We want a portable wet tile saw for people doing their own bathroom or kitchen, and for small fitters who need one on the van. It has to be a cheap tool, and we plan on 20,000 a year. It runs from an ordinary earthed 120 V, 60 Hz outlet with ground-fault protection, and shouldn't draw more than 6 A because other things share the circuit. There's often no tap nearby, so it should work from one filling of at least 1.5 litres. Water must stay away from the mains parts, and half an hour of steady cutting shouldn't trip it.

It must take the 180 mm continuous-rim blades that every shop sells: 5/8 in bore, 2 mm rim. People will cut floor tile up to 20 mm thick, and a 300 mm tile should sit steadily. They need repeatable strips from 20 to 130 mm wide, and corner-to-corner cuts on standard 108 mm and 150 mm tiles. For outside corners they need to bevel the edge of a 10 mm tile at 45 degrees, with 15 and 30 as well, all within 2 degrees. Allow for 150 N of tile and hands anywhere on the work surface, also when it's set for a bevel, and a 50 N sideways push on whatever guides the tile without it losing its setting.

One person carries it, so keep it under 15 kg. Ready to cut, but without its cord, it should go in a van space of 650 x 500 x 270 mm. Blades wear out, so the owner has to be able to change one with hand tools.

The designer's answer:

**Where the blade goes**

The tile sizes settle less than the water does. An overhead blade would fit: let 3 mm into the table, a 180 mm blade stands 177 mm above it, leaving 93 mm of the 270 mm height for table, tank and feet. But its rim is then out of reach of the water, so it needs a pump and hose, plus a carriage for the tile or the head. For a cheap saw I put the blade under the table, where its rim dips into a tank and carries the water up itself.

The motor sits beside the blade, on the same shaft. A belt would let the arbor come closer to the table, but 20 mm tile doesn't need that, and it adds a shaft and bearings. I choose a bought capacitor-run induction motor, 5 A and 3,300 rpm. The rim runs at π × 0.18 × 3,300/60 = 31 m/s with no gearing. Motor and rotor weigh 5.55 kg, which the 15 kg limit can bear.

The motor's diameter sets the cut. From arbor to table top I need 48 mm of motor radius, 2.5 mm of air, 3 mm of deck and 2.5 mm of table plate: 56 mm. The blade therefore stands 90 - 56 = 34 mm above the table.

**Keeping the two halves apart**

The frame is one moulding, with the tank on the right and a dry motor bay on the left. An overflow tube fixes the water level 32 mm above the tank floor. That gives about 184 x 386 x 32 mm, or 2.3 litres, and the blade dips 20 mm into it. The level is 43 mm below the motor's seat, so the shaft's lip seal meets spray, not standing water.

The motor hangs from the partition on four M6 screws. Its weight acts about 64 mm out: 5.55 × 9.81 × 0.064 = 3.5 Nm. Two ribs from deck to floor stay the partition on either side. Plastic creeps under a tight screw, so each screw has a 4 mm steel sleeve to take its preload and an O-ring to seal it.

Cooling air enters at a side grille, runs along the motor inside a cover and leaves through floor slots. Baffles screen the wiring from those slots. A stainless post, sealed into the deck, earths the fixed table.

**Bevels: tilt the tile, not the motor**

The fan end lies 163 mm from the blade. Tilting blade and motor 45 degrees would drop it 163 × sin 45° = 115 mm, which is the arbor's whole height above the bench. So half of the table tilts instead, about pins 6.5 mm to the right of the blade's centre. The plate's edge starts 6.5 mm from the rim's face, and 2.3 mm remain at 45 degrees.

A hinged prop, 300 mm wide, stands on the tank's edge with a step for each angle. With 150 N at the table's outer edge it carries about 125 N at 45 degrees, over 134 mm. As a plain 3 mm plate of PP-GF30 (5,000 MPa) it buckles at π² × 5,000 × 675/134² = 1,860 N. The same 150 N directly over one hinge pin bends its 6 mm shoulder: 150 × 4.25/21.2 = 30 MPa. That leaves out the pin's joint with the support, 1.5 mm deep and 12 mm long, which has to be worked out and, if weak, thickened.

**Holding a setting**

The fence is an aluminium channel running from front to rear. Pulling front and rear rims together through it would load the fence and bend the frame. Instead, a 70 mm jaw and a block pinch the front rim alone. At 1.5 Nm on the M6 knob the pinch is 1.5/(0.2 × 0.006) = 1,250 N. With friction of 0.2 on two faces it resists 500 N of sliding. Against turning it has about 1,250 × 0.034 = 42 Nm; a 50 N push at the table's rear edge makes 50 × 0.428 = 21 Nm. The rear block only presses lightly on its rim, with about 150 N.

A V-shaped guide slides along the fence for diagonal cuts and turns 45 degrees each way. Its tips are clipped so that they pass the guard by 0.8 mm when a 108 mm tile is halved.

The clear guard hangs from a 1.5 mm stainless support that follows the blade through its 2 mm cut. It lifts until its lower edge is 26 mm above the table.

**Making it at 20,000 a year**

That volume pays for moulds and dies.

- Injection moulded, with draft, even walls and cored bosses: frame, table support and prop in PP-GF30, which takes up little water, the frame in a V0 grade because it carries switch and breaker and the plain grade burns on once lit; lower shell in PA6-GF30 V0; motor cover in PP V0; guard in polycarbonate; angle guide, its plate and dial in ABS; knobs and fence blocks in PA6-GF30.
- Pressed: both table plates from 1 mm stainless 304, with shallow drainage channels; hinge brackets, guard support and prop springs from stainless strip; the scale from aluminium.
- Fence extruded, sawn, drilled and anodised; its fixed clamp die-cast in A380.
- Blade flanges sintered in stainless steel. Flats on the shaft turn both, so the blade's drag doesn't reach the nut. The outer one has a 22 mm hexagon for a second spanner.
- Bought: motor, blade, seals, switch, breaker, capacitor, cord and fasteners.

**Putting it together**

The frame is moulded round the earth post. Motor, cover, capacitor, switch, breaker and cord go in and are wired from below; then the lower shell and feet close it. With the saw upright, the order is plug, flanges and blade, guard support, fixed table, front hinge bracket and scale. The tilting table comes as a unit with its support and prop: its front pin enters first, and the rear bracket goes on over the other. Guard, fence and angle guide finish it.

**Against the brief**

- Supply: met once running, 5 A at 120 V, by the motor's rating; like any induction motor it briefly draws more at starting; whether the 6 A covers that has to be asked of the buyer.
- Water: met, 2.3 litres, though the blade reaches only the upper 20 mm, about 1.4 litres; if all 1.5 must be usable, which is also to be asked, the tube must be 2 mm longer.
- Half an hour's cutting: to be tested. I estimate that the motor casing rises 60 to 90 K at full load; a thermal cut-out protects the winding. It needs a hand reset, or the blade restarts by itself on cooling. The frame's creep at the hot motor seat and the breaker's rating in the warm bay must be worked out.
- Water kept from the mains: to be tested with spray and insulation tests.
- Blade: met, 180 mm on a 15.88 mm bore.
- 20 mm tile: met, 26 mm under the raised guard.
- 300 mm tile: missed as a cut begins, when it overhangs the front by 133 mm and its centre is only 17 mm inside the edge, so the user must hold up its end; met once the cut is well under way. A front rest must carry the overhanging end and leave the fence's clamp free to slide; its reach has to be worked out so that it fits the van space and 150 N on it can't tip the saw. The table is about 388 x 392 mm. Cutting a 20 mm strip, the tile overhangs by 94 mm, but its centre stays 56 mm inside the edge.
- Strips: widths met, 12 to 154 mm left of the blade; how closely a setting repeats is to be tested.
- Diagonals: met for 150 mm tiles, which take 106 of the 139 mm between V and blade; for 108 mm tiles, play and tolerances must be set against the 0.8 mm at the guard, and the tips clipped further if need be.
- Bevels: the angles are met by layout at 15, 30 and 45 degrees; 1 mm of error at the prop's pivot, 155 mm from the hinge, is 0.4 degrees. At 45 degrees, tile up to 12 mm passes the raised guard. The fence can't reach the lower edge of a bevelled tile, so how straight the bevel runs is to be tested.
- 150 N on the table: the prop holds by calculation; the hinge pins' joints are still to be worked out, and the whole table is to be tested, flat and raised.
- 50 N sideways: the fence's clamp holds by calculation, at 1.5 Nm on the knob, though the bar itself springs by up to 0.8 mm at the table's rear edge, and the plastic rim's give under the jaw must be worked out and added; the screws between clamp and bar, and the arms and angle lock of the V-shaped guide, are to be tested.
- Mass: met, 13.2 kg allowed in all, with the tank empty.
- Space: met, about 550 x 435 mm with fence and knob, and 234 mm high, or 244 mm with the guard raised.
- Blade change: met with hand tools, but clumsy. The guard comes off with its knob and bolt, then the rear hinge bracket is unscrewed and the tilting table lifted out. That bracket's screws bite into plastic and need metal inserts to last.
- Cost: not costed; parts, tooling and assembly have yet to be priced.

Some weak spots remain. With the table raised, the blade below it is screened by the prop on the right but open at front and rear. A screen hung from each end of the table support must close both, and the 43 mm gap at that end of the prop. Its shape has to be worked out, as it must sink into the tank when the table is flat. The hinge has no upper stop: forced past 49 degrees with the guard 11 mm above the table, the plate meets the guard, and with the guard lower it does so sooner. It needs one before 49 degrees; how to keep the plate off a lower guard has to be worked out. The tilting table, fence and guard support aren't earthed and rely on the plastic between them and the wiring. The table needs an earth strap, held clear of the blade and long enough to stay on when the table is set aside for a blade change; the fence and guard support must pass the wet insulation test or get one too.

None of these changes is in the model below yet, and all hold up its release. With them made, the saw must be probed for a way to the blade, and weighed: 1.8 kg is left.

design.py (build123d, millimetres) builds the pieces and their assembly, and ends with product, the parts list, where each made piece names the folder of its shop programs. Its other words: bodies: what moves as one, the first standing still; joins: how the copies of a body hold; joints: a tree, each at 0 in the pose drawn; after: joints that move first; holds_by: the pair that keeps a setting, or hand, or load; lifts_off: kept on by its weight, or free to be pulled out; flexible: thin and springy; stops: copies that meet at the end of a range; followers: pushed along until they touch; springs: their two ends; cables: drawn only; order: each copy with the way it comes from, and how far; show: about six seconds of the product at work; comes_out: pulls right out; prop: only held or worked on; bends: pressed aside as the other moves; carries: the load of its use; yearly: how many are made in a year; spec: the ratings, loads, sizes and flows of such a product; turn: leaves its place by turning. Part 1 of 2:

FILE: design.py
"""Portable wet tile saw with a 180 mm diamond blade, rip fence, angle guide and bevel table."""
from math import cos, radians, sin, tan

from build123d import *


CUT = Mode.SUBTRACT
DRAFT, RIB_DRAFT = 1, 0.5
LEAN = tan(radians(DRAFT))
WALL, RIB = 3, 2.2
PILOT = {2.9: 2.4, 3.5: 2.9, 4.2: 3.45}  # cored holes for thread-forming screws

# Levels above the bench
BASE, PANEL_Z, GUTTER, DECK, RIM_Z, BED, TOP = 10, 92, 143, 160, 166, 168.5, 171

# Frame
RIM_X, RIM_Y, RIM_R, RIM_DRAFT = 216, 232, 20, 3.5  # the rim thickens toward its root
TANK_X0, TANK_X1, TANK_Y, TANK_R = -9, 186.5, 198, 15
BAY_X0, BAY_X1, BAY_Y, BAY_R, BAY_WALL = -190.5, 4, 222.5, 12, 3.2
DECK_Y, DECK_RIBS = 192.5, range(-190, 191, 38)
SLOTS, SLOT_X, SLOT_PITCH, SLOT_W, SLOT_Z = 15, 13.5, 11, 3, (94, 134)
SLOT_FLOOR = TANK_Y - 1.8  # the slots are blind, so that no spray leaves by them
SCALE_X, SCALE_Y, SCALE_Z, SCALE_T = (-190, 194), (-217, -199.5), RIM_Z, 1  # level with the rim: a bevelled tile's lower edge passes over both
LEDGES, LEDGE_Y = [(BAY_X0 + 0.3, BAY_X1 - 0.5, BAY_R - 0.2), (29, SCALE_X[1] + 0.5, 4.4)], (-218.5, -197.5)  # under the scale
SPLASH_Z = RIM_Z - 1  # top of the wall behind the tank
EAR_W, EAR_L, EAR_Z, EAR_HOLE = 8, 13, 155, 3.2  # the scale's ears, which are screwed down in the gutter
SCALE_SCREWS = [(x, sum(SCALE_Y) / 2) for x in (SCALE_X[0] - 8, SCALE_X[1] + 8)]
TAB_ROOT, TAB_TIP, TAB_X, NOTCH_Z = 72, 57, 219, 154
SWITCH_AT, BREAKER_AT, PANEL_SEAT = (-108, 116), (-146, 104), -221.4
CORD_AT, CORD_SEAT = (-45, 115), -189.6
DRAIN_AT, PLUG_D, WATER_Z, COLLAR_Z = (140, -130), 44, 45, 16.5
CAPACITOR_AT, CAPACITOR_D, CLIP_Z = (-95, -90, 116), 40, 144
TANK_FEET, SHELL_FEET = [(156, y) for y in (-168, 168)], [(-156, y) for y in (-168, 168)]
SHELL_SCREWS, PILLAR_Z = [(x, y) for x in (-174, -20) for y in (-208, 208)], 128
SHELL_WALL, LIP_H, LIP_T, BAFFLE_Y = 2.5, 4, 1.8, 59
VENT_Y, GRILLE_X, GRILLE_Z = 46, -157.5, (78, 137)  # half the width of the air intake, its end, its slots

# Drive
BLADE_X, ARBOR_Y, ARBOR_Z = 9, 41, 115
BLADE_D, BLADE_BORE, BLADE_CORE, BLADE_RIM = 180, 15.88, 1.4, 2  # 5/8 in arbor hole
FLANGE_D, FLANGE_T, FLANGE_RIM, HUB_D, SPIGOT_D = 50, 5, 6, 22, BLADE_BORE - 0.12
HOLD_FLATS, HOLD_L = 22, 6  # hexagon on the keyed outer flange: a second spanner holds the arbor by it
ARBOR_D, ARBOR_FLATS, ARBOR_PLAY, NUT_H = 12, 10, 0.12, 10.8
NUT_X = BLADE_X + BLADE_CORE / 2 + FLANGE_T + HOLD_L
SHOULDER_X, MOTOR_SEAT, MOTOR_FOOT, NOSE_D = 0, -8, 2.8, 36
MOTOR_D, MOTOR_L, MOTOR_PAD = 96, 122, (ARBOR_Y - 41, ARBOR_Y + 41, ARBOR_Z - 26.5, ARBOR_Z + 26.5)
MOTOR_SCREWS, STAY_Y = [(y, z) for y in (-32, 32) for z in (-18, 18)], 52  # a rib stays the partition on each side of the motor
SLEEVE_D, SLEEVE_L, GLAND_D, GLAND_L = 9, 4, 13, 1.15  # a steel sleeve takes each screw's preload, an O-ring round it seals
COVER_X, COVER_W, COVER_WALL, INLET_D = (-159, -70), 56.5, 2, 74  # the cover round fan and motor
COVER_SCREWS, COVER_EAR = [(-115, ARBOR_Y + y) for y in (-63, 63)], 2.5

# Tables; widths are measured from the blade
SHEET, TABLE_Y, SEAM, BLADE_GAP = 1, 196, 2.5, (-42, 152)
FIXED_W, TILTING_W = 203, 185
CHANNEL_AT, CHANNEL_Y, CHANNEL_DEPTH, SLOPE = 26.5, 188, 1.5, 30
LAND_AT, LAND_W, LAND_PITCH, LAND_Y = 47, 17, 37.5, 167
TABLE_HOLE, TABLE_WINDOW = 4.3, (-88, -80, 82, 98)
DIMPLE_D, DIMPLE_Z = 13, TOP - 2 * CHANNEL_DEPTH
TILTING_SCREWS = [(BLADE_X + u, y) for u in (36.5, 157) for y in (-178, 178)]
EARTH_AT, *FIXED_SCREWS = [(BLADE_X - u, y) for u in (175, 36.5) for y in (-178, 178)]
EARTH_D, EARTH_L, EARTH_THREAD = 7, 15, 8  # blind post that earths the fixed table through the deck
EARTH_FLATS, EARTH_COLLAR, EARTH_GLAND = 9, (4, 8), (9.4, 2.1)  # a hexagon keys it in the plastic, an O-ring seals it
EARTH_Z, EARTH_CORE, EARTH_DRILL = DIMPLE_Z - SHEET - EARTH_L, 3.3, 11.5
HINGE_X, HINGE_Z, HINGE_D, HINGE_Y = 15.5, BED - WALL, 5, 199
BRACKET_T, BRACKET_W, BRACKET_Y, BRACKET_Z, EYE_R, EYE_D = 1.5, 21, (196.5, 212), 155, 5, HINGE_D + 0.2
BRACKET_HOLES, BRACKET_HOLE = [(x, 206.5) for x in (-5.5, 5.5)], 3.9
BRACKET_SCREWS = [(HINGE_X + x, way * y) for way in (-1, 1) for x, y in BRACKET_HOLES]
SUPPORT_X, SUPPORT_Y, SUPPORT_Z, BEAM_Z = (17, 192), 193, 158.5, 134
PROP_X, PROP_Z, PROP_Y, PEG_D, PEG_Y = 170, 157, 150, 6, 155
BEVELS, PROP_SWING = (15, 30, 45), 66  # the prop has a step for each bevel, and swings out equally far for all
LEAF_L, LEAF_W, LEAF_T, LEAF_HOLE, LEAF_HOLES = 44, 8, 0.6, 3.8, [(-17.5, 0), (17.5, 0)]
LEAF_Z = PROP_Z - PEG_D / 2 + 0.6  # each leaf is bent this far by its peg
LEAF_SCREWS = [(PROP_X + x, y) for x, _ in LEAF_HOLES for y in (-PEG_Y, PEG_Y)]

# Guard
KNIFE_T, KNIFE_Y, KNIFE_FOOT, KNIFE_TOP = 1.5, (122, 149), 162, 234
KNIFE_END, KNIFE_R, KNIFE_HOLE, KNIFE_SET = -48, 4 * KNIFE_T, 4.5, 1  # slots set it in line with the blade
KNIFE_SCREWS = [(x, sum(KNIFE_Y) / 2) for x in (-39, -21)]
GUARD_W, GUARD_WALL, GUARD_Z, GUARD_TOP, GUARD_SEAT = 13, 2.5, 182, 229, 12.3
GUARD_EDGE = [(-85, 226), (-44, GUARD_Z), (104, GUARD_Z), (108, 196), (144, 196)]
PIVOT_Y, PIVOT_Z, GUARD_LIFT, SPACER = sum(KNIFE_Y) / 2, 211, (-8, 15), 5

# Fence
FENCE_X, FENCE_Y, FENCE_W, FENCE_Z, FENCE_TOP, FENCE_WALL = -132, (-264, 249), 32, 172.5, 188, 3.5
FRONT_SCREWS, REAR_SCREWS = [(0, -246), (0, -211)], [(0, 174), (0, 211)]
FENCE_SCREWS, FENCE_HOLE = FRONT_SCREWS + REAR_SCREWS, 4.5
REAR_HOLE = 5.5  # room to set the rear block 0.3 short of the jaw, so that it grips the rim with about 150 N
LUG_W, LUG_END, LUG_Z, LUG_TOP = FENCE_W / 2 - FENCE_WALL - 0.2, 11, 171.5, FENCE_TOP - 3
CLAMP_Z, LEG_Y, BOLT_FACE, BOLT_SEAT, WING_X = 156, -257, -253.3, 17, 51
JAW_X, JAW_T, JAW_Z = 35, 6, 148  # the clamp's jaw in the gutter
BLOCK_X, BLOCK_Y, BLOCK_Z, BLOCK_BASE = 31, -278, (146, 169), 11
SPRING_D, SPRING_WIRE = 11, 0.9
KNOB_D, KNOB_Z, WING_Z, WING_TOP = 40, 17.5, 5, 14
KNOB_INSERT, WING_INSERT = (6, 7, 10), (5, 6, 8)  # thread, diameter, length

# Angle guide; its sizes are measured from the pivot
GUIDE_AT, GUIDE_SET, GUIDE_Z, GUIDE_TOP, ARM_Z = (-109.5, -85), -3, 192, 196, TOP + 1
PLATE_L, PLATE_W, PLATE_ROOF, WINDOW_AT, WINDOW = 238, 38.5, GUIDE_Z - 2.2, 84, (20, 48)
POST_D, POST_TOP = 5.8, GUIDE_TOP + 0.3  # the guide turns on this post
VEE_AT, ARM_L, ARM_TIP, ARM_ROOT = 9, 94, 15, (-4, 40)
ARM_CLIP = 5.5  # the tips' inner corners are cut back to pass the guard when a 108 mm tile is halved
DISC_R, ARC_R, SWING, DIAL_R, DIAL_T, POINTER_R = 60, 49, 45, (17, 33), 1.5, 35.5

ALONG_X, FROM_LEFT, FROM_FRONT, FROM_REAR, FROM_BELOW = Rot(0, 90, 0), Rot(0, -90, 0), Rot(90, 0, 0), Rot(-90, 0, 0), Rot(180, 0, 0)
UP, DOWN = (Align.CENTER, Align.CENTER, Align.MIN), (Align.CENTER, Align.CENTER, Align.MAX)


def polar(r, angle):
    return r * cos(radians(angle)), r * sin(radians(angle))


def outline(*corners):
    """A flat face through corners (x, y) or (x, y, radius)."""
    face = Face(Wire.make_polygon([c[:2] for c in corners]))
    for x, y, *r in corners:
        if any(r):
            face = face.fillet_2d(r[0], [face.vertices().sort_by_distance((x, y, 0))[0]])
    return face


def oblong(x0, x1, y0, y1, r=0):
    return outline((x0, y0, r), (x1, y0, r), (x1, y1, r), (x0, y1, r))


def taper(faces, start, end, draft=DRAFT, mode=Mode.ADD, on=Plane.XY):
    """Extrudes a face, or a list of them, between two levels of a plane; it narrows from start to end by the draft."""
    way = on.z_dir * (end - start)
    faces = [on.offset(start) * face for face in (faces if isinstance(faces, list) else [faces])]
    with BuildPart() as tool:
        for face in faces:
            extrude(face if face.normal_at().dot(way) > 0 else -face, way.length, taper=draft)
    return tool.part if mode == Mode.PRIVATE else add(tool.part, mode=mode)


def block(x0, x1, y0, y1, start, end, r=0, draft=DRAFT, mode=Mode.ADD, on=Plane.XY):
    return taper(oblong(x0, x1, y0, y1, r), start, end, draft, mode, on)


def posts(places, d, start, end, draft=DRAFT, mode=Mode.ADD, on=Plane.XY):
    return taper([Pos(*at) * disc(d) for at in places], start, end, draft, mode, on)


def holes(places, d, start, end, on=Plane.XY):
    return posts(places, d, start, end, 0, CUT, on)


def bores(places, d, mouth, end):
    """Holes that a drafted core pin leaves."""
    return posts(places, d, mouth, end, RIB_DRAFT, CUT)


def ribs_along_x(x0, x1, ys):
    return [oblong(x0, x1, y - RIB / 2, y + RIB / 2) for y in ys]


def ribs_along_y(y0, y1, xs):
    return [oblong(x - RIB / 2, x + RIB / 2, y0, y1) for x in xs]


def disc(d):
    return Face(Wire.make_circle(d / 2))


def hexagon(at, flats):
    return outline(*[(at[0] + x, at[1] + y) for x, y in (polar(flats / 2 / cos(radians(30)), 60 * k) for k in range(6))])


def arc_slot(r, half_angle, width):
    with BuildSketch() as slot:
        SlotArc(Edge.make_circle(r, start_angle=180 - half_angle, end_angle=180 + half_angle), width)
    return slot.face()


def sector(r0, r1, half_angle):
    with BuildSketch() as ring:
        Circle(r1)
        Circle(r0, mode=CUT)
        add(outline((0, 0), polar(2 * r1, 180 - half_angle), polar(2 * r1, 180 + half_angle)), mode=Mode.INTERSECT)
    return ring.face()


SIDE = Plane.YZ  # y and z; levels are x
FRONT = Plane.XZ  # x and z; levels are -y


def partition(z):
    """The x of the tank's wet side of the partition."""
    return TANK_X0 + 4 + (GUTTER - z) * LEAN


def tank_room(start, mode=Mode.ADD):
    grown = (start - GUTTER) * LEAN
    x0, x1, y = partition(start), TANK_X1 - WALL + grown, TANK_Y - WALL + grown
    return taper(outline((x0, -y, 3.5), (x1, -y, TANK_R - 2), (x1, y, TANK_R - 2), (x0, y, 3.5)), start, BASE + WALL, mode=mode)


def tab_notch(mode=Mode.ADD):
    return taper(outline((-TAB_ROOT, TOP), (-TAB_TIP, NOTCH_Z), (TAB_TIP, NOTCH_Z), (TAB_ROOT, TOP)), RIM_X - 5, RIM_X + 100, 0, mode, SIDE)


def front_openings(mode=Mode.ADD):
    """Seats and holes for switch and breaker, and the tank's row of slots."""
    (x, z), out = SWITCH_AT, RIM_Y + 10
    return [
        block(x - 15, x + 15, z - 19, z + 19, out, -PANEL_SEAT, 3, 0, mode, FRONT),
        block(x - 11, x + 11, z - 14.35, z + 14.35, out, BAY_Y - 5, 0, 0, mode, FRONT),
        posts([BREAKER_AT], 19, out, -PANEL_SEAT, 0, mode, FRONT),
        posts([BREAKER_AT], 11.4, out, BAY_Y - 5, 0, mode, FRONT),
        taper([Pos(SLOT_X + k * SLOT_PITCH, 0) * oblong(-SLOT_W / 2, SLOT_W / 2, *SLOT_Z, 1) for k in range(SLOTS)], TANK_Y + 1, SLOT_FLOOR, 0, mode, FRONT),
    ]


def side_openings(mode=Mode.ADD):
    """The motor's seat and holes, and the hole with two flats for the cord bushing."""
    screws = [(ARBOR_Y + y, ARBOR_Z + z) for y, z in MOTOR_SCREWS]
    with BuildSketch() as cord:
        with Locations(CORD_AT):
            Circle(7)
            Rectangle(12.6, 14, mode=Mode.INTERSECT)
    return [
        block(*MOTOR_PAD, MOTOR_SEAT - 3, MOTOR_SEAT, 6, 0, mode, SIDE),
        posts([(ARBOR_Y, ARBOR_Z)], NOSE_D + 0.2, MOTOR_SEAT - 1, MOTOR_SEAT + 4.5, 0, mode, SIDE),
        posts(screws, SLEEVE_D + 0.2, MOTOR_SEAT - 1, MOTOR_SEAT + 4.5, 0, mode, SIDE),
        posts(screws, GLAND_D, MOTOR_SEAT - 1, MOTOR_SEAT + GLAND_L, 0, mode, SIDE),
        posts([CORD_AT], 19, CORD_SEAT - 2, CORD_SEAT, 0, mode, SIDE),
        taper(cord.face(), CORD_SEAT - 1, CORD_SEAT + 4, 0, mode, SIDE),
    ]


def ledge(x0, x1, r, inset):
    x0, x1, y0, y1 = x0 + inset, x1 - inset, LEDGE_Y[0] + inset, LEDGE_Y[1] - inset
    return outline((x0, y0, r - inset), (x1, y0, r - inset), (x1, y1, 1), (x0, y1, 1))


def foot_bosses(places):
    posts(places, 10, BASE + 2, BASE + 18)
    bores(places, PILOT[4.2], BASE, BASE + 15)


def make_frame():
    floor, scale_z = GUTTER + WALL, SCALE_Z - SCALE_T
    with BuildPart() as frame:
        # rim and gutter
        block(-RIM_X, RIM_X, -RIM_Y, RIM_Y, RIM_Z, GUTTER, RIM_R)
        fillet(frame.faces().sort_by(Axis.Z)[0].edges(), 2)
        block(WALL - RIM_X, RIM_X - WALL, WALL - RIM_Y, RIM_Y - WALL, RIM_Z, floor, RIM_R - WALL, RIM_DRAFT, CUT)
        tab_notch(CUT)
        # motor bay with the switch panel, and the tank
        block(BAY_X0, BAY_X1, -BAY_Y, BAY_Y, GUTTER, PANEL_Z, BAY_R)
        block(BAY_X0 + BAY_WALL, BAY_X1 - BAY_WALL, BAY_WALL - BAY_Y, BAY_Y - BAY_WALL, PANEL_Z, GUTTER, BAY_R - BAY_WALL, RIB_DRAFT, CUT)
        taper(outline((TANK_X0, -TANK_Y, 4), (TANK_X1, -TANK_Y, TANK_R), (TANK_X1, TANK_Y, TANK_R), (TANK_X0, TANK_Y, 4)), GUTTER, BASE)
        block(BAY_X0 - 2, BAY_X0 + 6, ARBOR_Y - VENT_Y, ARBOR_Y + VENT_Y, PANEL_Z, GUTTER, draft=RIB_DRAFT, mode=CUT)
        # deck with a hump over the motor; between its ribs water runs off to the tank
        block(BAY_X0, TANK_X0 + 5, -DECK_Y, DECK_Y, floor, DECK, 2)
        block(COVER_X[0], TANK_X0 + 5, ARBOR_Y - 33, ARBOR_Y + 33, DECK, BED, 2)
        taper(ribs_along_x(BAY_X0 + 1.5, TANK_X0 + 5, DECK_RIBS), DECK, BED)
        block(BAY_X0 + 3.6, TANK_X0, WALL - DECK_Y, DECK_Y - WALL, GUTTER, DECK - WALL, 2, mode=CUT)
        block(COVER_X[0] + WALL, TANK_X0 - 0.5, ARBOR_Y - 30, ARBOR_Y + 30, DECK - WALL, BED - WALL, 2, mode=CUT)
        for y in (ARBOR_Y - STAY_Y, ARBOR_Y + STAY_Y):  # ribs from deck to floor carry the motor's overhang
            block(TANK_X0 - 22, TANK_X0 + 5, y - 2.1, y + 2.1, DECK - WALL, BASE + 4, draft=RIB_DRAFT)
        tank_room(TOP, CUT)
        seat = MOTOR_SEAT + SLEEVE_L
        for y in sorted({ARBOR_Y + y for y, _ in MOTOR_SCREWS}):  # seats square to the screws
            block(y - 9.5, y + 9.5, GUTTER - (seat - partition(GUTTER)) / LEAN, GUTTER, MOTOR_SEAT + 1, seat, draft=0, on=SIDE)
        # sills under the hinge brackets, splash wall at the rear, hollow ledges under the scale
        sill_x = LEDGES[1][0]
        block(BAY_X1 - WALL, sill_x + 2, LEDGE_Y[1] - 3.5, LEDGE_Y[1], floor, BRACKET_Z)
        block(BAY_X1, sill_x + 2, TANK_Y - 0.5, TANK_Y + 3, floor, BRACKET_Z, draft=RIB_DRAFT)
        block(sill_x, SUPPORT_X[1], TANK_Y - 0.5, TANK_Y + 3, floor, SPLASH_Z, draft=RIB_DRAFT)
        for span in LEDGES:
            taper(ledge(*span, 0), floor, scale_z)
            taper(ledge(*span, 3.4), GUTTER, scale_z - WALL, mode=CUT)
        for y in (-120, 120):  # rests for the tilting table
            block(SUPPORT_X[1] - WALL, SUPPORT_X[1], y - 15, y + 15, floor, SUPPORT_Z)
        # bosses
        posts(FIXED_SCREWS, 8.5, DECK, DIMPLE_Z - SHEET)
        posts(FIXED_SCREWS, 8, DECK - WALL, DECK - 9)
        bores(FIXED_SCREWS, PILOT[3.5], DIMPLE_Z - SHEET, DECK - 6.5)
        for start, end in ((DECK, DIMPLE_Z - SHEET), (DECK - WALL, EARTH_Z + 0.5)):
            posts([EARTH_AT], 15, start, end)
        add(Pos(*EARTH_AT, EARTH_Z) * earth_post_body(), mode=CUT)
        holes([EARTH_AT], EARTH_GLAND[0], DIMPLE_Z - SHEET, DIMPLE_Z - SHEET - EARTH_GLAND[1])
        posts(COVER_SCREWS, 8, DECK, BED - 0.5)
        bores(COVER_SCREWS, PILOT[3.5], DECK - WALL, BED - WALL)
        posts(BRACKET_SCREWS, 7.5, floor, BRACKET_Z)
        bores(BRACKET_SCREWS, PILOT[3.5], BRACKET_Z, floor - 0.5)
        posts(KNIFE_SCREWS, 9, DECK, KNIFE_FOOT)
        taper(ribs_along_y(*KNIFE_Y, [x for x, _ in KNIFE_SCREWS]), DECK, KNIFE_FOOT)
        posts(KNIFE_SCREWS, 9.5, DECK - WALL, DECK - 16)
        bores(KNIFE_SCREWS, PILOT[4.2], KNIFE_FOOT, DECK - 13.5)
        posts([CAPACITOR_AT[:2]], 8.5, DECK - WALL, CLIP_Z)
        bores([CAPACITOR_AT[:2]], PILOT[3.5], CLIP_Z, DECK - WALL)
        under_scale = [(x, y) for x, y in SHELL_SCREWS if y < 0]
        posts(under_scale, 10, scale_z - WALL, GUTTER)
        posts(under_scale, 5.5, scale_z, floor, mode=CUT)
        posts(SHELL_SCREWS, 9, GUTTER, PILLAR_Z)
        bores(SHELL_SCREWS, PILOT[4.2], PILLAR_Z, GUTTER)
        posts(SCALE_SCREWS, 6.5, floor, EAR_Z)
        bores(SCALE_SCREWS, PILOT[2.9], EAR_Z, floor - 0.5)
        foot_bosses(TANK_FEET)
        # drain with a seat for the plug's O-ring
        posts([DRAIN_AT], 28, BASE + WALL, COLLAR_Z)
        holes([DRAIN_AT], 22, COLLAR_Z, BASE + WALL)
        holes([DRAIN_AT], 18.3, BASE + WALL, BASE)
        front_openings(CUT)
        side_openings(CUT)
    return frame.part


def tank_clearance(mode=Mode.ADD):
    return block(TANK_X0 - 0.3, TANK_X1, -TANK_Y - 0.3, TANK_Y + 0.3, GUTTER, -100, mode=mode)


def intake(inset, mode=Mode.ADD):
    """The niche in the shell's side that leads outside air up to the fan."""
    y = VENT_Y + 1 - inset
    return block(BAY_X0 - 10, GRILLE_X - inset, ARBOR_Y - y, ARBOR_Y + y, BASE, GUTTER - 0.4 - inset, mode=mode)


def fan_slots(mode=Mode.ADD):
    return taper([Pos(ARBOR_Y + 8 * k, 0) * oblong(-2.7, 2.7, *GRILLE_Z, 1.5) for k in range(-4, 5)], GRILLE_X - 6, GRILLE_X + 1, 0, mode, SIDE)


def bay_outline(inset):
    return oblong(BAY_X0 + inset, BAY_X1 - inset, inset - BAY_Y, BAY_Y - inset, BAY_R - inset)

def make_lower_shell():
    inset = (GUTTER - PANEL_Z) * LEAN
    x0, y1, wall, niche = inset - TANK_X1, TANK_Y - inset, SHELL_WALL, intake(0, Mode.PRIVATE)
    flange, lip = bay_outline(inset), BAY_WALL + 0.3
    with BuildPart() as shell:
        block(x0, BAY_X1 + 10, -y1, y1, PANEL_Z, BASE, 6)
        taper(flange, PANEL_Z, PANEL_Z - WALL)
        add(block(x0 + wall, BAY_X1 + 20, wall - y1, y1 - wall, PANEL_Z, BASE + wall, 3.5, mode=Mode.PRIVATE) - niche, mode=CUT)
        # a lip inside the frame's wall locates the shell and turns water back
        taper(bay_outline(lip), PANEL_Z, PANEL_Z + LIP_H)
        taper(bay_outline(lip + LIP_T), PANEL_Z + LIP_H, PANEL_Z, mode=CUT)
        # intake with a grille just before the fan
        add(taper(flange, PANEL_Z, GUTTER, mode=Mode.PRIVATE) & niche)
        intake(wall, CUT)
        fan_slots(CUT)
        # walls shut the wiring off from the air outlet, which lies under the motor cover, and from the joint with the tank
        for way in (-1, 1):
            y, end = ARBOR_Y + way * BAFFLE_Y, way * (y1 - 1.5)
            block(x0 + 1.6, TANK_X0 + 3, y - 1.5, y + 1.5, BASE + wall, PANEL_Z - 2, draft=RIB_DRAFT)
            block(TANK_X0 - 7, TANK_X0 - 4, *sorted((y - way, end)), BASE + wall, PANEL_Z - 2, draft=RIB_DRAFT)
        tank_clearance(CUT)
        with BuildSketch(Plane.XY.offset(BASE)):
            with Locations((sum(COVER_X) / 2, ARBOR_Y)), GridLocations(8, 48, 9, 2):
                SlotOverall(42, 4, rotation=90)
        extrude(amount=wall, mode=CUT)
        # screw wells
        posts(SHELL_SCREWS, 14.5, PANEL_Z, PILLAR_Z)
        posts(SHELL_SCREWS, 10, PANEL_Z - WALL, PILLAR_Z - WALL, mode=CUT)
        holes(SHELL_SCREWS, 4.6, PILLAR_Z - WALL, PILLAR_Z)
        foot_bosses(SHELL_FEET)
    return shell.part


def trough(inset, mode=Mode.ADD):
    """The motor cover's outside (inset = 0) or its room, untrimmed at the open end."""
    top, z, w = DECK - WALL, ARBOR_Z - COVER_W + inset, COVER_W - inset
    foot = w - (top - z) * LEAN
    section = outline((ARBOR_Y - w, top), (ARBOR_Y - foot, z, w - 6), (ARBOR_Y + foot, z, w - 6), (ARBOR_Y + w, top))
    body = taper(section, COVER_X[0], 0, 0, Mode.PRIVATE, SIDE) & block(COVER_X[0] + inset, 10, -BAY_Y, BAY_Y, top, BASE, mode=Mode.PRIVATE)
    return body if mode == Mode.PRIVATE else add(body, mode=mode)


def cover_end(mode=Mode.ADD):
    return block(COVER_X[1], 10, -BAY_Y, BAY_Y, DECK - WALL, ARBOR_Z - COVER_W - 5, mode=mode)


def cover_inlet(mode=Mode.ADD):
    with BuildSketch() as inlet:
        with Locations((ARBOR_Y, ARBOR_Z)):
            Circle(INLET_D / 2)
        add(oblong(-BAY_Y, BAY_Y, GRILLE_Z[1] + 2, TOP), mode=CUT)
    return taper(inlet.face(), COVER_X[0] - 1, COVER_X[0] + 5, 0, mode, SIDE)


def make_motor_cover():
    """Leads the fan's air from the grille along the motor's ribs, and keeps off what splashes up through the floor."""
    top = DECK - WALL
    with BuildPart() as cover:
        trough(0)
        (x, y0), (_, y1) = COVER_SCREWS
        block(x - 8, x + 8, y0 - 6, y1 + 6, top, top - COVER_EAR, 3)
        trough(COVER_WALL, CUT)
        cover_end(CUT)
        cover_inlet(CUT)
        holes(COVER_SCREWS, 3.9, top, top - COVER_EAR)
    return cover.part


def table_form(side, width, screws, below):
    """All that lies under a table plate's top (below = 0) or underside (below = SHEET), untrimmed."""
    top, y, shift = TOP - below, TABLE_Y - below, below * tan(radians(SLOPE / 2))
    run, far = CHANNEL_DEPTH / tan(radians(SLOPE)), width + 20
    span = lambda u0, u1: sorted((BLADE_X + side * u0, BLADE_X + side * u1))
    with BuildPart() as form:
        taper(outline((-y, top - 20), (y, top - 20), (y, top, 3 - below), (-y, top, 3 - below)), *span(-10, width + 10), 0, on=SIDE)
        block(*span(CHANNEL_AT - shift, far), -CHANNEL_Y - shift, CHANNEL_Y + shift, top, top - CHANNEL_DEPTH, 5 + shift, 90 - SLOPE, CUT)
        for k in range(4):
            u, out = LAND_AT + k * LAND_PITCH, run - shift
            block(*span(u - out, u + LAND_W + out if k < 3 else far), -LAND_Y - out, LAND_Y + out, top - CHANNEL_DEPTH, top, 1.5 + out, 90 - SLOPE)
        posts(screws, DIMPLE_D + 2 * shift, top - CHANNEL_DEPTH, DIMPLE_Z - below, 90 - SLOPE, CUT)
    return form.part


def table_outline(side, width, gap):
    edge, (y0, y1), y = SEAM / 2, BLADE_GAP, TABLE_Y + 5
    corners = [(edge, -y), (width, -y), (width, y), (edge, y), (edge, y1 + 2), (gap, y1), (gap, y0), (edge, y0 - 2)]
    return outline(*[(BLADE_X + side * u, v) for u, v in corners])


FIXED, TILTING = (-1, FIXED_W, [EARTH_AT, *FIXED_SCREWS]), (1, TILTING_W, TILTING_SCREWS)


def table_plate(side, width, screws, gap, windows=()):
    with BuildPart() as plate:
        add(table_form(side, width, screws, 0))
        add(table_form(side, width, screws, SHEET), mode=CUT)
        taper(table_outline(side, width, gap), TOP - 5, TOP + 1, 0, Mode.INTERSECT)
        block(BLADE_X - 13, BLADE_X + 13, -TABLE_Y - 1, TABLE_Y + 1, TOP - 6, TOP - 2, draft=0, mode=CUT)  # room for the hinge pins
        holes(screws, TABLE_HOLE, DIMPLE_Z + 1, DIMPLE_Z - 2)
        for window in windows:
            block(*window, TOP, TOP - SHEET, 1, 0, CUT)
    return plate.part


def make_fixed_table():
    return table_plate(*FIXED, 3, [TABLE_WINDOW])


def make_tilting_table():
    return table_plate(*TILTING, 7.5)


TICK_W, TICK_Y = 0.3, SCALE_Y[1] - 1.5
# place and length of the millimetre ticks; on each side zero is at the face of the blade's rim
TICKS = [(BLADE_X + way * (BLADE_RIM / 2 + k), 2.5 if k % 5 else 5 if k % 10 else 8) for way, last in ((-1, 195), (1, 180)) for k in range(last + 1)]


def make_scale():
    t, y, z = SCALE_T, sum(SCALE_Y) / 2, SCALE_Z
    ear = [(-1, z), (2 * t, z, 2 * t), (2 * t, EAR_Z + t, t), (EAR_L, EAR_Z + t), (EAR_L, EAR_Z), (t, EAR_Z, 2 * t), (t, z - t, t), (-1, z - t)]
    with BuildPart() as strip:
        block(*SCALE_X, *SCALE_Y, z - t, z, draft=0)
        for end, way in zip(SCALE_X, (-1, 1)):
            taper(outline(*[(end + way * u, *rest) for u, *rest in ear]), -y - EAR_W / 2, EAR_W / 2 - y, 0, on=FRONT)
        holes(SCALE_SCREWS, EAR_HOLE, EAR_Z, EAR_Z + t)
        extrude([Pos(x, TICK_Y, z) * oblong(-TICK_W / 2, TICK_W / 2, -length, 0) for x, length in TICKS], 0.2, dir=(0, 0, -1), mode=CUT)
    return strip.part


def make_table_support():
    (x0, x1), y1, wall = SUPPORT_X, SUPPORT_Y, 2.5

    def shape(inset):
        a, b, tip, y = x0 + inset, x1 - inset, TAB_X - inset, y1 - inset
        return outline((a, -y, 1), (b, -y, 1), (b, inset - TAB_ROOT), (tip, inset - TAB_TIP, 8 - inset), (tip, TAB_TIP - inset, 8 - inset), (b, TAB_ROOT - inset), (b, y, 1), (a, y, 1))

    with BuildPart() as support:
        taper(shape(0), HINGE_Z, BED)
        taper(shape(0), HINGE_Z, SUPPORT_Z)
        taper(shape(wall), SUPPORT_Z, HINGE_Z, mode=CUT)
        taper(ribs_along_y(1 - y1, y1 - 1, (60, 100, 140)) + ribs_along_x(x0 + 1, x1 - 1, (-PEG_Y, *range(-110, 111, 44), PEG_Y)), HINGE_Z, SUPPORT_Z)
        for x in (x0, x0 + 8):  # two beams carry the edge beside the blade from pin to pin
            block(x, x + 3.4, 1.5 - y1, y1 - 1.5, HINGE_Z, BEAM_Z)
        r, top = PEG_D / 2 + 0.15, PROP_Z + PEG_D / 2
        bearing = outline((PROP_X - r - 0.2, LEAF_Z - 1), (PROP_X + r + 0.2, LEAF_Z - 1), (PROP_X + r, top, 2.8), (PROP_X - r, top, 2.8))
        for way in (-1, 1):  # hinge pins with shoulders that locate the table between the brackets, and the prop's bearings
            posts([(HINGE_X, HINGE_Z)], HINGE_D + 1, way * (y1 - 12), way * (BRACKET_Y[0] - 0.3), 0, on=FRONT)
            posts([(HINGE_X, HINGE_Z)], HINGE_D, way * y1, way * HINGE_Y, 0, on=FRONT)
            block(PROP_X - 8, PROP_X + 8, way * PEG_Y - 2, way * PEG_Y + 2, HINGE_Z, LEAF_Z + 0.5)
            taper(bearing, -way * (PEG_Y - 3), -way * (PEG_Y + 3), 0, CUT, FRONT)
        posts(LEAF_SCREWS, 8, HINGE_Z, LEAF_Z)
        bores(LEAF_SCREWS, PILOT[3.5], LEAF_Z, HINGE_Z)
        posts(TILTING_SCREWS, 8, HINGE_Z, DIMPLE_Z - 14.5)
        posts(TILTING_SCREWS, DIMPLE_D + 2, BED, DIMPLE_Z - SHEET, 90 - SLOPE, CUT)
        bores(TILTING_SCREWS, PILOT[3.5], BED, DIMPLE_Z - 14.5)
    return support.part


EYE_PEAK = HINGE_Z + EYE_R / cos(radians(45))  # where the eye's flanks meet; they stay under a tile on the tilted table


def make_hinge_bracket():
    (y0, y1), t, w, z = BRACKET_Y, BRACKET_T, BRACKET_W / 2, BRACKET_Z
    with BuildPart() as bracket:
        taper(outline((y0, TOP), (y0, z, 2 * t), (y1, z), (y1, z + t), (y0 + t, z + t, t), (y0 + t, TOP)), -w, w, 0, on=SIDE)
        fillet(bracket.edges().filter_by(Axis.Z).group_by(Axis.Y)[-1], 2)
        taper(outline((-w, z), (w, z), (w, EYE_PEAK - w, 2), (0, EYE_PEAK, EYE_R), (-w, EYE_PEAK - w, 2)), -y0, -y1, 0, Mode.INTERSECT, FRONT)
        holes([(0, HINGE_Z)], EYE_D, -y0, -y0 - t, FRONT)
        holes(BRACKET_HOLES, BRACKET_HOLE, z, z + t)
    return bracket.part


def prop_step(bevel):
    """The corner of the step that stands on the tank's edge at this bevel angle, seen from the folded prop's pegs."""
    peg = Vector(PROP_X - HINGE_X, PROP_Z - HINGE_Z).rotate(Axis.Z, bevel) + Vector(HINGE_X, HINGE_Z)
    step = (Vector(TANK_X1 - WALL, GUTTER + WALL) - peg).rotate(Axis.Z, -bevel - PROP_SWING)
    return step.X, step.Y


def make_bevel_prop():
    """A flap that carries the raised table near both ends and screens the tank; its round head bears on the support's ribs."""
    steps = [prop_step(bevel) for bevel in BEVELS]
    toe, back = steps[-1][0] - 6, WALL / 2
    stairs = [(0, 0), (0, -2.5), *[p for x, z in steps for p in ((x + 6, z - 5), (x + 0.2, z - 5), (x, z))], (toe + 0.2, -back - 0.1), (toe + 0.2, 0)]
    with BuildSketch() as plate:
        add(oblong(toe, 0, -back, back))
        Circle(back)
    with BuildPart() as prop:
        taper(plate.face(), -PROP_Y, PROP_Y, 0, on=FRONT)
        for y in (2.5 - PROP_Y, -PROP_Y / 3, PROP_Y / 3, PROP_Y - 2.5):
            taper(outline(*stairs), -y - 2, 2 - y, 0, on=FRONT)
            for way in (-1, 1):  # draft on both sides of each stepped cheek
                taper(outline((y + way * 1.4, -back), (y + way * 3, -back), (y + way * 3, -35), (y + way * (1.4 - 35 * LEAN / 2), -35)), toe - 1, 1, 0, CUT, SIDE)
        for way in (-1, 1):
            posts([(0, 0)], PEG_D, way * (PROP_Y - 10), way * (PEG_Y + 4), 0, on=FRONT)
        for y in (-19, 19):  # finger holes
            block(-125, -95, y - 9, y + 9, back, -back, 8, 0, CUT)
    return prop.part


def make_prop_spring():
    """A flat leaf that keeps a peg in its bearing and brakes it, so that the prop stays folded or set."""
    with BuildPart() as leaf:
        block(-LEAF_L / 2, LEAF_L / 2, -LEAF_W / 2, LEAF_W / 2, 0, -LEAF_T, 2, 0)
        holes(LEAF_HOLES, LEAF_HOLE, 0, -LEAF_T)
    return leaf.part


def make_overflow_plug():
    with BuildPart() as plug:
        posts([(0, 0)], PLUG_D, COLLAR_Z, COLLAR_Z + 2.5)
        posts([(0, 0)], 19, COLLAR_Z + 2.5, WATER_Z)
        posts([(0, 0)], 18.1, COLLAR_Z, BASE - 1, RIB_DRAFT)
        chamfer(plug.edges().sort_by(Axis.Z)[0], 0.8)
        posts([(0, 0)], 14, WATER_Z, BASE - 1, mode=CUT)
    return plug.part


def clip_hole(mode=Mode.ADD):
    foot = CLIP_Z - CAPACITOR_AT[2]
    return posts([(0, 0)], 3.8, -foot - 1, 3.5 - foot, 0, mode, FRONT)


def make_capacitor_clip():
    r, foot, wall = CAPACITOR_D / 2 - 0.2, CLIP_Z - CAPACITOR_AT[2], 1.6  # the jaws close a little tighter than the can
    with BuildSketch() as jaws:
        Circle(r + wall)
        add(oblong(-5 - wall, 5 + wall, 0, foot))
        Circle(r, mode=CUT)
        add(oblong(-5, 5, 0, foot - 2), mode=CUT)
        add(outline((0, -8), (-40, -16), (0, -60), (40, -16)), mode=CUT)
    with BuildPart() as clip:
        for way in (-1, 1):
            taper(jaws.face(), 0, way * 15)
        clip_hole(CUT)
    return clip.part


def earth_post_body():
    with BuildPart() as body:
        Cylinder(EARTH_D / 2, EARTH_L, align=UP)
        taper(hexagon((0, 0), EARTH_FLATS), *EARTH_COLLAR, 0)
    return body.part


def make_earth_post():
    """M4 stud below, blind M4 thread above."""
    r, top = EARTH_CORE / 2, EARTH_L
    with BuildPart() as post:
        add(earth_post_body())
        add(turned((0, 0), (1.77, 0), (1.77, -1), (2, -1), (2, -EARTH_THREAD), (0, -EARTH_THREAD)))
        add(turned((0, top), (2, top), (2, top - EARTH_THREAD - 0.5), (r, top - EARTH_THREAD - 0.5), (r, top - EARTH_DRILL), (0, top - EARTH_DRILL - 1)), mode=CUT)
    return post.part


def arbor_section(play):
    with BuildSketch() as section:
        Circle((ARBOR_D + play) / 2)
        Rectangle(ARBOR_FLATS + play, 20, mode=Mode.INTERSECT)
    return section.face()


def flange(spigot):
    """Gripping face on z = 0, the blade above it; relieved so that it grips at its rim."""
    with BuildPart() as body:
        Cylinder(FLANGE_D / 2, FLANGE_T, align=DOWN)
        posts([(0, 0)], FLANGE_D - 2 * FLANGE_RIM, 0, -0.6, 30, CUT)
        if spigot:
            posts([(0, 0)], HUB_D, -FLANGE_T, SHOULDER_X + BLADE_CORE / 2 - BLADE_X, 0)
            posts([(0, 0)], SPIGOT_D, -0.6, BLADE_CORE - 0.1, 0)
        else:
            taper(hexagon((0, 0), HOLD_FLATS), -FLANGE_T, -FLANGE_T - HOLD_L, 0)
        taper(arbor_section(ARBOR_PLAY), 5, -15, 0, CUT)
    return body.part


def make_inner_flange():
    return flange(True)


def make_outer_flange():
    return flange(False)


KNIFE_SLOT = (PIVOT_Z + GUARD_LIFT[0] - 2.24, PIVOT_Z + GUARD_LIFT[1] + 2.24, 5.3)  # ends for the bolt's 4.48 shank, width


def make_guard_support():
    t, x, z, end = KNIFE_T, BLADE_X + KNIFE_T / 2, KNIFE_FOOT, KNIFE_END
    with BuildPart() as support:
        taper(outline((end, z), (x, z, KNIFE_R + t), (x, KNIFE_TOP), (x - t, KNIFE_TOP), (x - t, z + t, KNIFE_R), (end, z + t)), -KNIFE_Y[1], -KNIFE_Y[0], 0, on=FRONT)
        fillet(support.edges().filter_by(Axis.X).group_by(Axis.Z)[-1] + support.edges().filter_by(Axis.Z).group_by(Axis.X)[0], 2)
        low, high, width = KNIFE_SLOT
        with BuildSketch(SIDE.offset(BLADE_X)):
            with Locations((PIVOT_Y, (low + high) / 2)):
                SlotOverall(high - low, width, rotation=90)
        extrude(amount=t, both=True, mode=CUT)
        with BuildSketch(Plane.XY.offset(z)):
            with Locations(*KNIFE_SCREWS):
                SlotCenterToCenter(2 * KNIFE_SET, KNIFE_HOLE)
        extrude(amount=t, mode=CUT)
    return support.part


def under_guard(mode=Mode.ADD):
    (y0, z0), (y1, z1) = GUARD_EDGE[0], GUARD_EDGE[-1]
    return taper(outline((y0 - 60, z0), *GUARD_EDGE[:-1], (y1 + 60, z1), (y1 + 60, 100), (y0 - 60, 100)), -80, 80, 0, mode, SIDE)


def guard_room(mode=Mode.ADD):
    return block(GUARD_WALL - GUARD_W, GUARD_W - GUARD_WALL, GUARD_EDGE[0][0] - 60, GUARD_EDGE[-1][0] + 60, GUARD_Z, GUARD_TOP - GUARD_WALL, mode=mode)


def guard_bolt_hole(way, mode=Mode.ADD):
    """A spot face in each cheek; the right one has a square hole for the neck of a DIN 603 bolt, 5.48 at most."""
    at, inner = (PIVOT_Y, PIVOT_Z), way * (GUARD_W - 4)
    seat = posts([at], 14, way * 20, way * GUARD_SEAT, 0, mode, SIDE)
    if way < 0:
        return [seat, posts([at], 5.4, -20, inner, 0, mode, SIDE)]
    return [seat, taper(Pos(*at) * oblong(-2.8, 2.8, -2.8, 2.8), 20, inner, 0, mode, SIDE)]


def make_guard():
    y0, y1, w, roof = GUARD_EDGE[0][0], GUARD_EDGE[-1][0], GUARD_W, GUARD_TOP - GUARD_WALL
    with BuildPart() as guard:
        block(-w, w, y0 - 1, y1, GUARD_Z, GUARD_TOP)
        fillet(guard.edges().filter_by(Axis.Y).group_by(Axis.Z)[-1], 2.5)
        guard_room(CUT)
        front = GUARD_EDGE[1][0] + 0.5  # a wall before the blade turns the spray down and keeps fingers out
        block(1.5 - w, w - 1.5, front, front + GUARD_WALL, roof, GUARD_Z, draft=RIB_DRAFT)
        for way in (-1, 1):  # ribs that press on the spacers
            for y in (PIVOT_Y - 4, PIVOT_Y + 4):
                inner = KNIFE_T / 2 + SPACER - (roof - PIVOT_Z) * LEAN / 2
                block(*sorted((way * inner, way * (w - 1.5))), y - 1.1, y + 1.1, roof, PIVOT_Z - 7, draft=RIB_DRAFT)
            guard_bolt_hole(way, CUT)
        under_guard(CUT)
        block(-2.5, 2.5, KNIFE_Y[0] - 12, y1 + 5, GUARD_TOP, roof, mode=CUT)  # the support passes through the top
    return guard.part


def insert_room(thread, d, length, depth):
    """Room for a moulded-in brass insert, and for the bolt's tip beyond it."""
    holes([(0, 0)], d, 0, length)
    bores([(0, 0)], thread, length, depth)


def make_wing_knob():
    with BuildPart() as knob:
        posts([(0, 0)], 11, WING_Z, 0)
        posts([(0, 0)], 11, WING_Z, WING_TOP)
        block(-12.5, 12.5, -4.5, 4.5, WING_Z, WING_TOP, 3)
        posts([(-8, 0), (8, 0)], 4.6, WING_Z, WING_TOP - 2.5, mode=CUT)
        insert_room(*WING_INSERT, WING_TOP - 2.5)
    return knob.part


def fence_section():
    w, z, top, t = FENCE_W / 2, FENCE_Z, FENCE_TOP, FENCE_WALL
    half = [(5.5, top - 1), (6.5, top), (w - 0.8, top), (w, top - 0.8), (w, top - 3), (w - 0.7, top - 3.7), (w - 0.7, z + 3.7), (w, z + 3), (w, z + 0.4), (w - 0.4, z), (w - t, z), (w - t, LUG_TOP - 0.2), (w - t - 0.2, LUG_TOP)]
    return half + [(-x, z) for x, z in reversed(half)]


def make_fence():
    with BuildPart() as fence:
        taper(outline(*fence_section()), -FENCE_Y[1], -FENCE_Y[0], 0, on=FRONT)
        holes(FRONT_SCREWS, FENCE_HOLE, FENCE_TOP, LUG_TOP)
        holes(REAR_SCREWS, REAR_HOLE, FENCE_TOP, LUG_TOP)
    return fence.part


def lug(y0, y1, web, bottom, screws):
    """The hollow block inside the fence's channel, with a cross web and a nut pocket under each screw."""
    block(-LUG_W, LUG_W, y0, y1, bottom, LUG_TOP, 1)
    for a, b in ((y0 + WALL, web), (web + 4, y1 - WALL)):
        block(WALL - LUG_W, LUG_W - WALL, a, b, bottom, LUG_TOP - WALL, 1, mode=CUT)
    posts(screws, 12, LUG_TOP - WALL, LUG_TOP - 6.5)
    for at in screws:
        taper(hexagon(at, 7.25), LUG_TOP - 6.5, LUG_TOP - WALL, mode=CUT)
    holes(screws, FENCE_HOLE, LUG_TOP, LUG_TOP - WALL)

def clamp_bolt_hole(mode=Mode.ADD):
    """Seat and square hole for a DIN 603 bolt (head 16.55, neck 6.48 at most), and the arch in the jaw that it passes."""
    r = BOLT_SEAT / 2 + 0.2
    return [
        taper(outline((-r, JAW_Z - 5), (r, JAW_Z - 5), (r, CLAMP_Z + r, r - 0.2), (-r, CLAMP_Z + r, r - 0.2)), -LEG_Y - 5, TABLE_Y - 50, 0, mode, FRONT),
        posts([(0, CLAMP_Z)], BOLT_SEAT, -LEG_Y - 6, -BOLT_FACE, 0, mode, FRONT),
        taper(Pos(0, CLAMP_Z) * oblong(-3.3, 3.3, -3.3, 3.3), -LEG_Y - 5, -LEG_Y + 1, 0, mode, FRONT),
    ]


def over_jaw(mode=Mode.ADD):
    """Beside the fence the jaw falls to the level of the rim, so that tiles pass over it."""
    x = FENCE_W / 2 - 1
    return [taper(outline((way * x, LUG_Z), (way * (x + 8), RIM_Z), (way * 100, RIM_Z), (way * 100, LUG_Z)), RIM_Y, RIM_Y - 20, 0, mode, FRONT) for way in (-1, 1)]


def make_fixed_clamp():
    flare = (LUG_Z - RIM_Z) * tan(radians(RIM_DRAFT))
    jaw = WALL - RIM_Y - flare, WALL - RIM_Y + JAW_T + flare
    with BuildPart() as clamp:
        lug(FENCE_Y[0], FRONT_SCREWS[1][1] + LUG_END, LEG_Y, LUG_Z, FRONT_SCREWS)
        # the leg hangs before the rim, and its flanges step back to stand on it
        y0, y1, foot = LEG_Y, -RIM_Y - 4, -RIM_Y + 6
        taper(outline((-LUG_W, y0), (LUG_W, y0), (LUG_W, foot), (LUG_W - WALL, foot), (LUG_W - WALL, y0 + 4), (WALL - LUG_W, y0 + 4), (WALL - LUG_W, foot), (-LUG_W, foot)), LUG_Z, CLAMP_Z - 11, RIB_DRAFT)
        block(-20, 20, y1, foot + 5, CLAMP_Z - 11, RIM_Z, mode=CUT)
        # the front block pinches the rim against this jaw, which squares the fence and keeps the knob's force out of it
        block(-JAW_X, JAW_X, *jaw, LUG_Z, JAW_Z, draft=RIM_DRAFT)
        block(1 - LUG_W, LUG_W - 1, *jaw, LUG_Z, LUG_TOP - WALL, draft=-DRAFT)
        over_jaw(CUT)
        clamp_bolt_hole(CUT)
    return clamp.part


def over_table(mode=Mode.ADD):
    """The room between the rear block's lug and the table; behind it the block stands on the rim."""
    return block(-100, 100, 100, RIM_Y - 8, RIM_Z, LUG_Z, mode=mode)


def make_rear_block():
    y0, y1, z, x = RIM_Y, FENCE_Y[1], CLAMP_Z - 10, WING_X - WALL
    with BuildPart() as rear:
        # only its middle bears on the rim, so that the front jaw can square the fence
        taper(outline((-WING_X, y0 + 1, 2), (-LUG_W - 1, y0), (LUG_W + 1, y0), (WING_X, y0 + 1, 2), (WING_X, y0 + 10, 3), (LUG_W + 1, y1), (-LUG_W - 1, y1), (-WING_X, y0 + 10, 3)), RIM_Z, z)
        for way in (-1, 1):
            taper(outline(*[(way * LUG_W, y0 + 3.5), (way * x, y0 + 4), (way * x, y0 + 7), (way * LUG_W, y1 - 3.5)][::way]), z, RIM_Z - WALL, RIB_DRAFT, CUT)
        block(2.8 - LUG_W, LUG_W - 2.8, y0 + 3.8, y1 - 2.8, z, RIM_Z, 1, RIB_DRAFT, CUT)
        lug(REAR_SCREWS[0][1] - LUG_END, y1, y0, RIM_Z, REAR_SCREWS)
        over_table(CUT)
    return rear.part


def block_bolt_hole(mode=Mode.ADD):
    return posts([(0, CLAMP_Z)], 6.5, 1 - BLOCK_Y, -BLOCK_Y - BLOCK_BASE - 1, 0, mode, FRONT)


def make_front_block():
    (z0, z1), x, y0, y2 = BLOCK_Z, BLOCK_X, BLOCK_Y, BLOCK_Y + BLOCK_BASE
    y1, gap = (RIM_Z - z0) * LEAN - RIM_Y, LUG_W + 0.2
    with BuildPart() as front:
        taper(outline((-x, y0, 2), (x, y0, 2), (x, y1, 1), (gap, y1, 1), (gap, y2), (-gap, y2), (-gap, y1, 1), (-x, y1, 1)), z0, z1)
        for way in (-1, 1):
            block(*sorted((way * (gap + WALL), way * (x - WALL))), y0 + WALL, y1 - WALL, z0, z1 - WALL, 1, mode=CUT)
        for a, b in ((-gap, -7.3), (-4.3, 4.3), (7.3, gap)):  # two ribs under the washer tie both walls
            block(a, b, y0 + 3.3, y2 - 3.3, z0, z1 - WALL, 1, mode=CUT)
        block_bolt_hole(CUT)
    return front.part


def make_fence_knob():
    r = KNOB_D / 2
    with BuildSketch() as grip:
        Circle(r - 0.5)
        with PolarLocations(r + 7.5, 6):
            Circle(10, mode=CUT)
    with BuildPart() as knob:
        taper(grip.face(), KNOB_Z, 9)
        posts([(0, 0)], KNOB_D, KNOB_Z, KNOB_Z + 3.5)
        fillet(knob.edges().sort_by(Axis.Z)[-1], 2)
        posts([(0, 0)], KNOB_D - 10, 9, KNOB_Z, mode=CUT)
        posts([(0, 0)], 14.5, KNOB_Z, 0)
        insert_room(*KNOB_INSERT, KNOB_Z)
    return knob.part


def make_guide_plate():
    x, w, y, roof = FENCE_X - GUIDE_AT[0], PLATE_W / 2, PLATE_L / 2, PLATE_ROOF
    inner, bolt = FENCE_W / 2 + 0.4, (-ARC_R, 0)
    with BuildPart() as plate:
        block(x - w, x + w, -y, y, roof, GUIDE_Z)
        fillet(plate.edges().filter_by(Axis.Y).group_by(Axis.Z)[-1], 1)
        block(x - w, x + w, -y, y, roof, ARM_Z, draft=RIB_DRAFT)
        taper(sector(30, DISC_R - 2, 48), roof, GUIDE_Z, 0)  # ear under the guide's disc
        for end in (GUIDE_Z, roof - 7):  # the pivot's boss
            posts([(0, 0)], 7.6, roof, end)
        posts([bolt], 14, roof, roof - 4)
        block(x - inner, x + inner, -y - 1, y + 1, ARM_Z, roof, draft=RIB_DRAFT, mode=CUT)
        for way in (-1, 1):  # rails that ride on the fence, and windows
            block(*sorted((x + way * 12.5, x + way * 14.5)), 1 - y, y - 1, roof, FENCE_TOP)
            taper(Pos(x, way * WINDOW_AT) * oblong(-WINDOW[0] / 2, WINDOW[0] / 2, -WINDOW[1] / 2, WINDOW[1] / 2, 4), GUIDE_Z, roof, mode=CUT)
        posts([(0, 0)], POST_D, GUIDE_Z, POST_TOP, RIB_DRAFT)
        bores([(0, 0)], PILOT[2.9], POST_TOP, roof - 5)
        posts([(-POINTER_R, 0)], 2.4, GUIDE_Z, GUIDE_TOP)  # the pointer
        taper(hexagon(bolt, 8.35), roof - 4, roof, mode=CUT)  # keeps the bolt's head from turning
        holes([bolt], 5.4, GUIDE_Z, roof)
    return plate.part


def make_angle_guide():
    def arm(along, back, way):
        return VEE_AT + (along - back) * cos(radians(45)), way * (along + back) * sin(radians(45))

    ear = polar(DISC_R, 112)
    with BuildSketch() as top:
        Circle(DISC_R)
        add(outline(ear, ARM_ROOT, (ARM_ROOT[0], -ARM_ROOT[1]), (ear[0], -ear[1]), (2 * ear[0], -2 * ear[1]), (-100, -100), (-100, 100), (2 * ear[0], 2 * ear[1])), mode=Mode.INTERSECT)
        fillet([top.vertices().sort_by_distance((ear[0], way * ear[1], 0))[0] for way in (-1, 1)], 10)
        add(outline((VEE_AT, 0), (ARM_ROOT[0], -ARM_ROOT[1]), (*arm(ARM_L, ARM_TIP, -1), 3), arm(ARM_L, ARM_CLIP, -1), arm(ARM_L - ARM_CLIP, 0, -1)))
        add(outline((VEE_AT, 0), arm(ARM_L - ARM_CLIP, 0, 1), arm(ARM_L, ARM_CLIP, 1), (*arm(ARM_L, ARM_TIP, 1), 3), ARM_ROOT))
        add(outline((VEE_AT, 0), ARM_ROOT, (ARM_ROOT[0], -ARM_ROOT[1])))
    wall = [(ARM_L - ARM_CLIP, 0), (ARM_L, ARM_CLIP), (ARM_L, 9.5), (ARM_L - 2.8, 9.5), (ARM_L - 2.8, ARM_CLIP + 1.2), (ARM_L - ARM_CLIP - 1.2, 2.8)]
    with BuildPart() as guide:
        taper(top.face(), GUIDE_Z, GUIDE_TOP)
        taper(outline((VEE_AT, 0), *[arm(*p, 1) for p in wall], arm(-2.8, 2.8, 1), *[arm(*p, -1) for p in reversed(wall)]), GUIDE_Z, ARM_Z, RIB_DRAFT)
        holes([(0, 0)], POST_D + 0.3, GUIDE_Z, GUIDE_TOP)
        taper(arc_slot(ARC_R, SWING - 0.3, 5.5), GUIDE_TOP, GUIDE_Z, mode=CUT)
        taper(arc_slot(POINTER_R, SWING + 2, 3.2), GUIDE_TOP, GUIDE_Z, mode=CUT)
        taper(sector(DIAL_R[0] - 0.1, DIAL_R[1] + 1.5, SWING + 4.3), GUIDE_TOP, GUIDE_TOP - DIAL_T, 0, CUT)
    return guide.part


def make_indicator():
    with BuildPart() as dial:
        taper(sector(*DIAL_R, SWING + 4), GUIDE_TOP - DIAL_T, GUIDE_TOP, 0)
        with BuildSketch(Plane.XY.offset(GUIDE_TOP)):
            for angle in range(-SWING, SWING + 1, 5):
                length = 3 if angle % 15 else 6
                with Locations(polar(DIAL_R[1] - 1 - length / 2, 180 + angle)):
                    Rectangle(length, 0.6, rotation=angle)
        extrude(amount=-0.3, mode=CUT)
    return dial.part


# Bought parts


def turned(*profile):
    """A round part about z from its half section (r, z)."""
    with BuildPart() as part:
        revolve(FRONT * outline(*profile), Axis.Z)
    return part.part


def ring(bore, d, height):
    return turned((bore / 2, 0), (d / 2, 0), (d / 2, height), (bore / 2, height))


def pan_screw(d, length, head, height, point):
    tip = (0.1 * d, 0.8 * d) if point else (0.38 * d, 0.12 * d)
    with BuildPart() as screw:
        add(turned((0, -length), (tip[0], -length), (d / 2, tip[1] - length), (d / 2, 0), (head / 2, 0), (head / 2, height, 0.6 * height), (0, height)))
        with Locations((0, 0, height)):
            for turn in (0, 90):
                Box(0.55 * head, 0.2 * d, height, rotation=(0, 0, turn), mode=CUT)
    return screw.part


def make_tapping_screw(d, length):
    return pan_screw(d, length, 1.9 * d, 0.83 * d, True)


def make_button_screw(length):
    with BuildPart() as screw:
        add(turned((0, -length), (1.55, -length), (2, 0.5 - length), (2, 0), (3.8, 0), (3.8, 0.4), (3.1, 1.4), (1.7, 2.2), (0, 2.2)))
        taper(hexagon((0, 0), 2.5), 2.2, 0.8, 0, CUT)
    return screw.part


def make_nut(d, flats, height):
    with BuildPart() as nut:
        taper(hexagon((0, 0), flats), 0, height, 0)
        holes([(0, 0)], d, 0, height)
    return nut.part
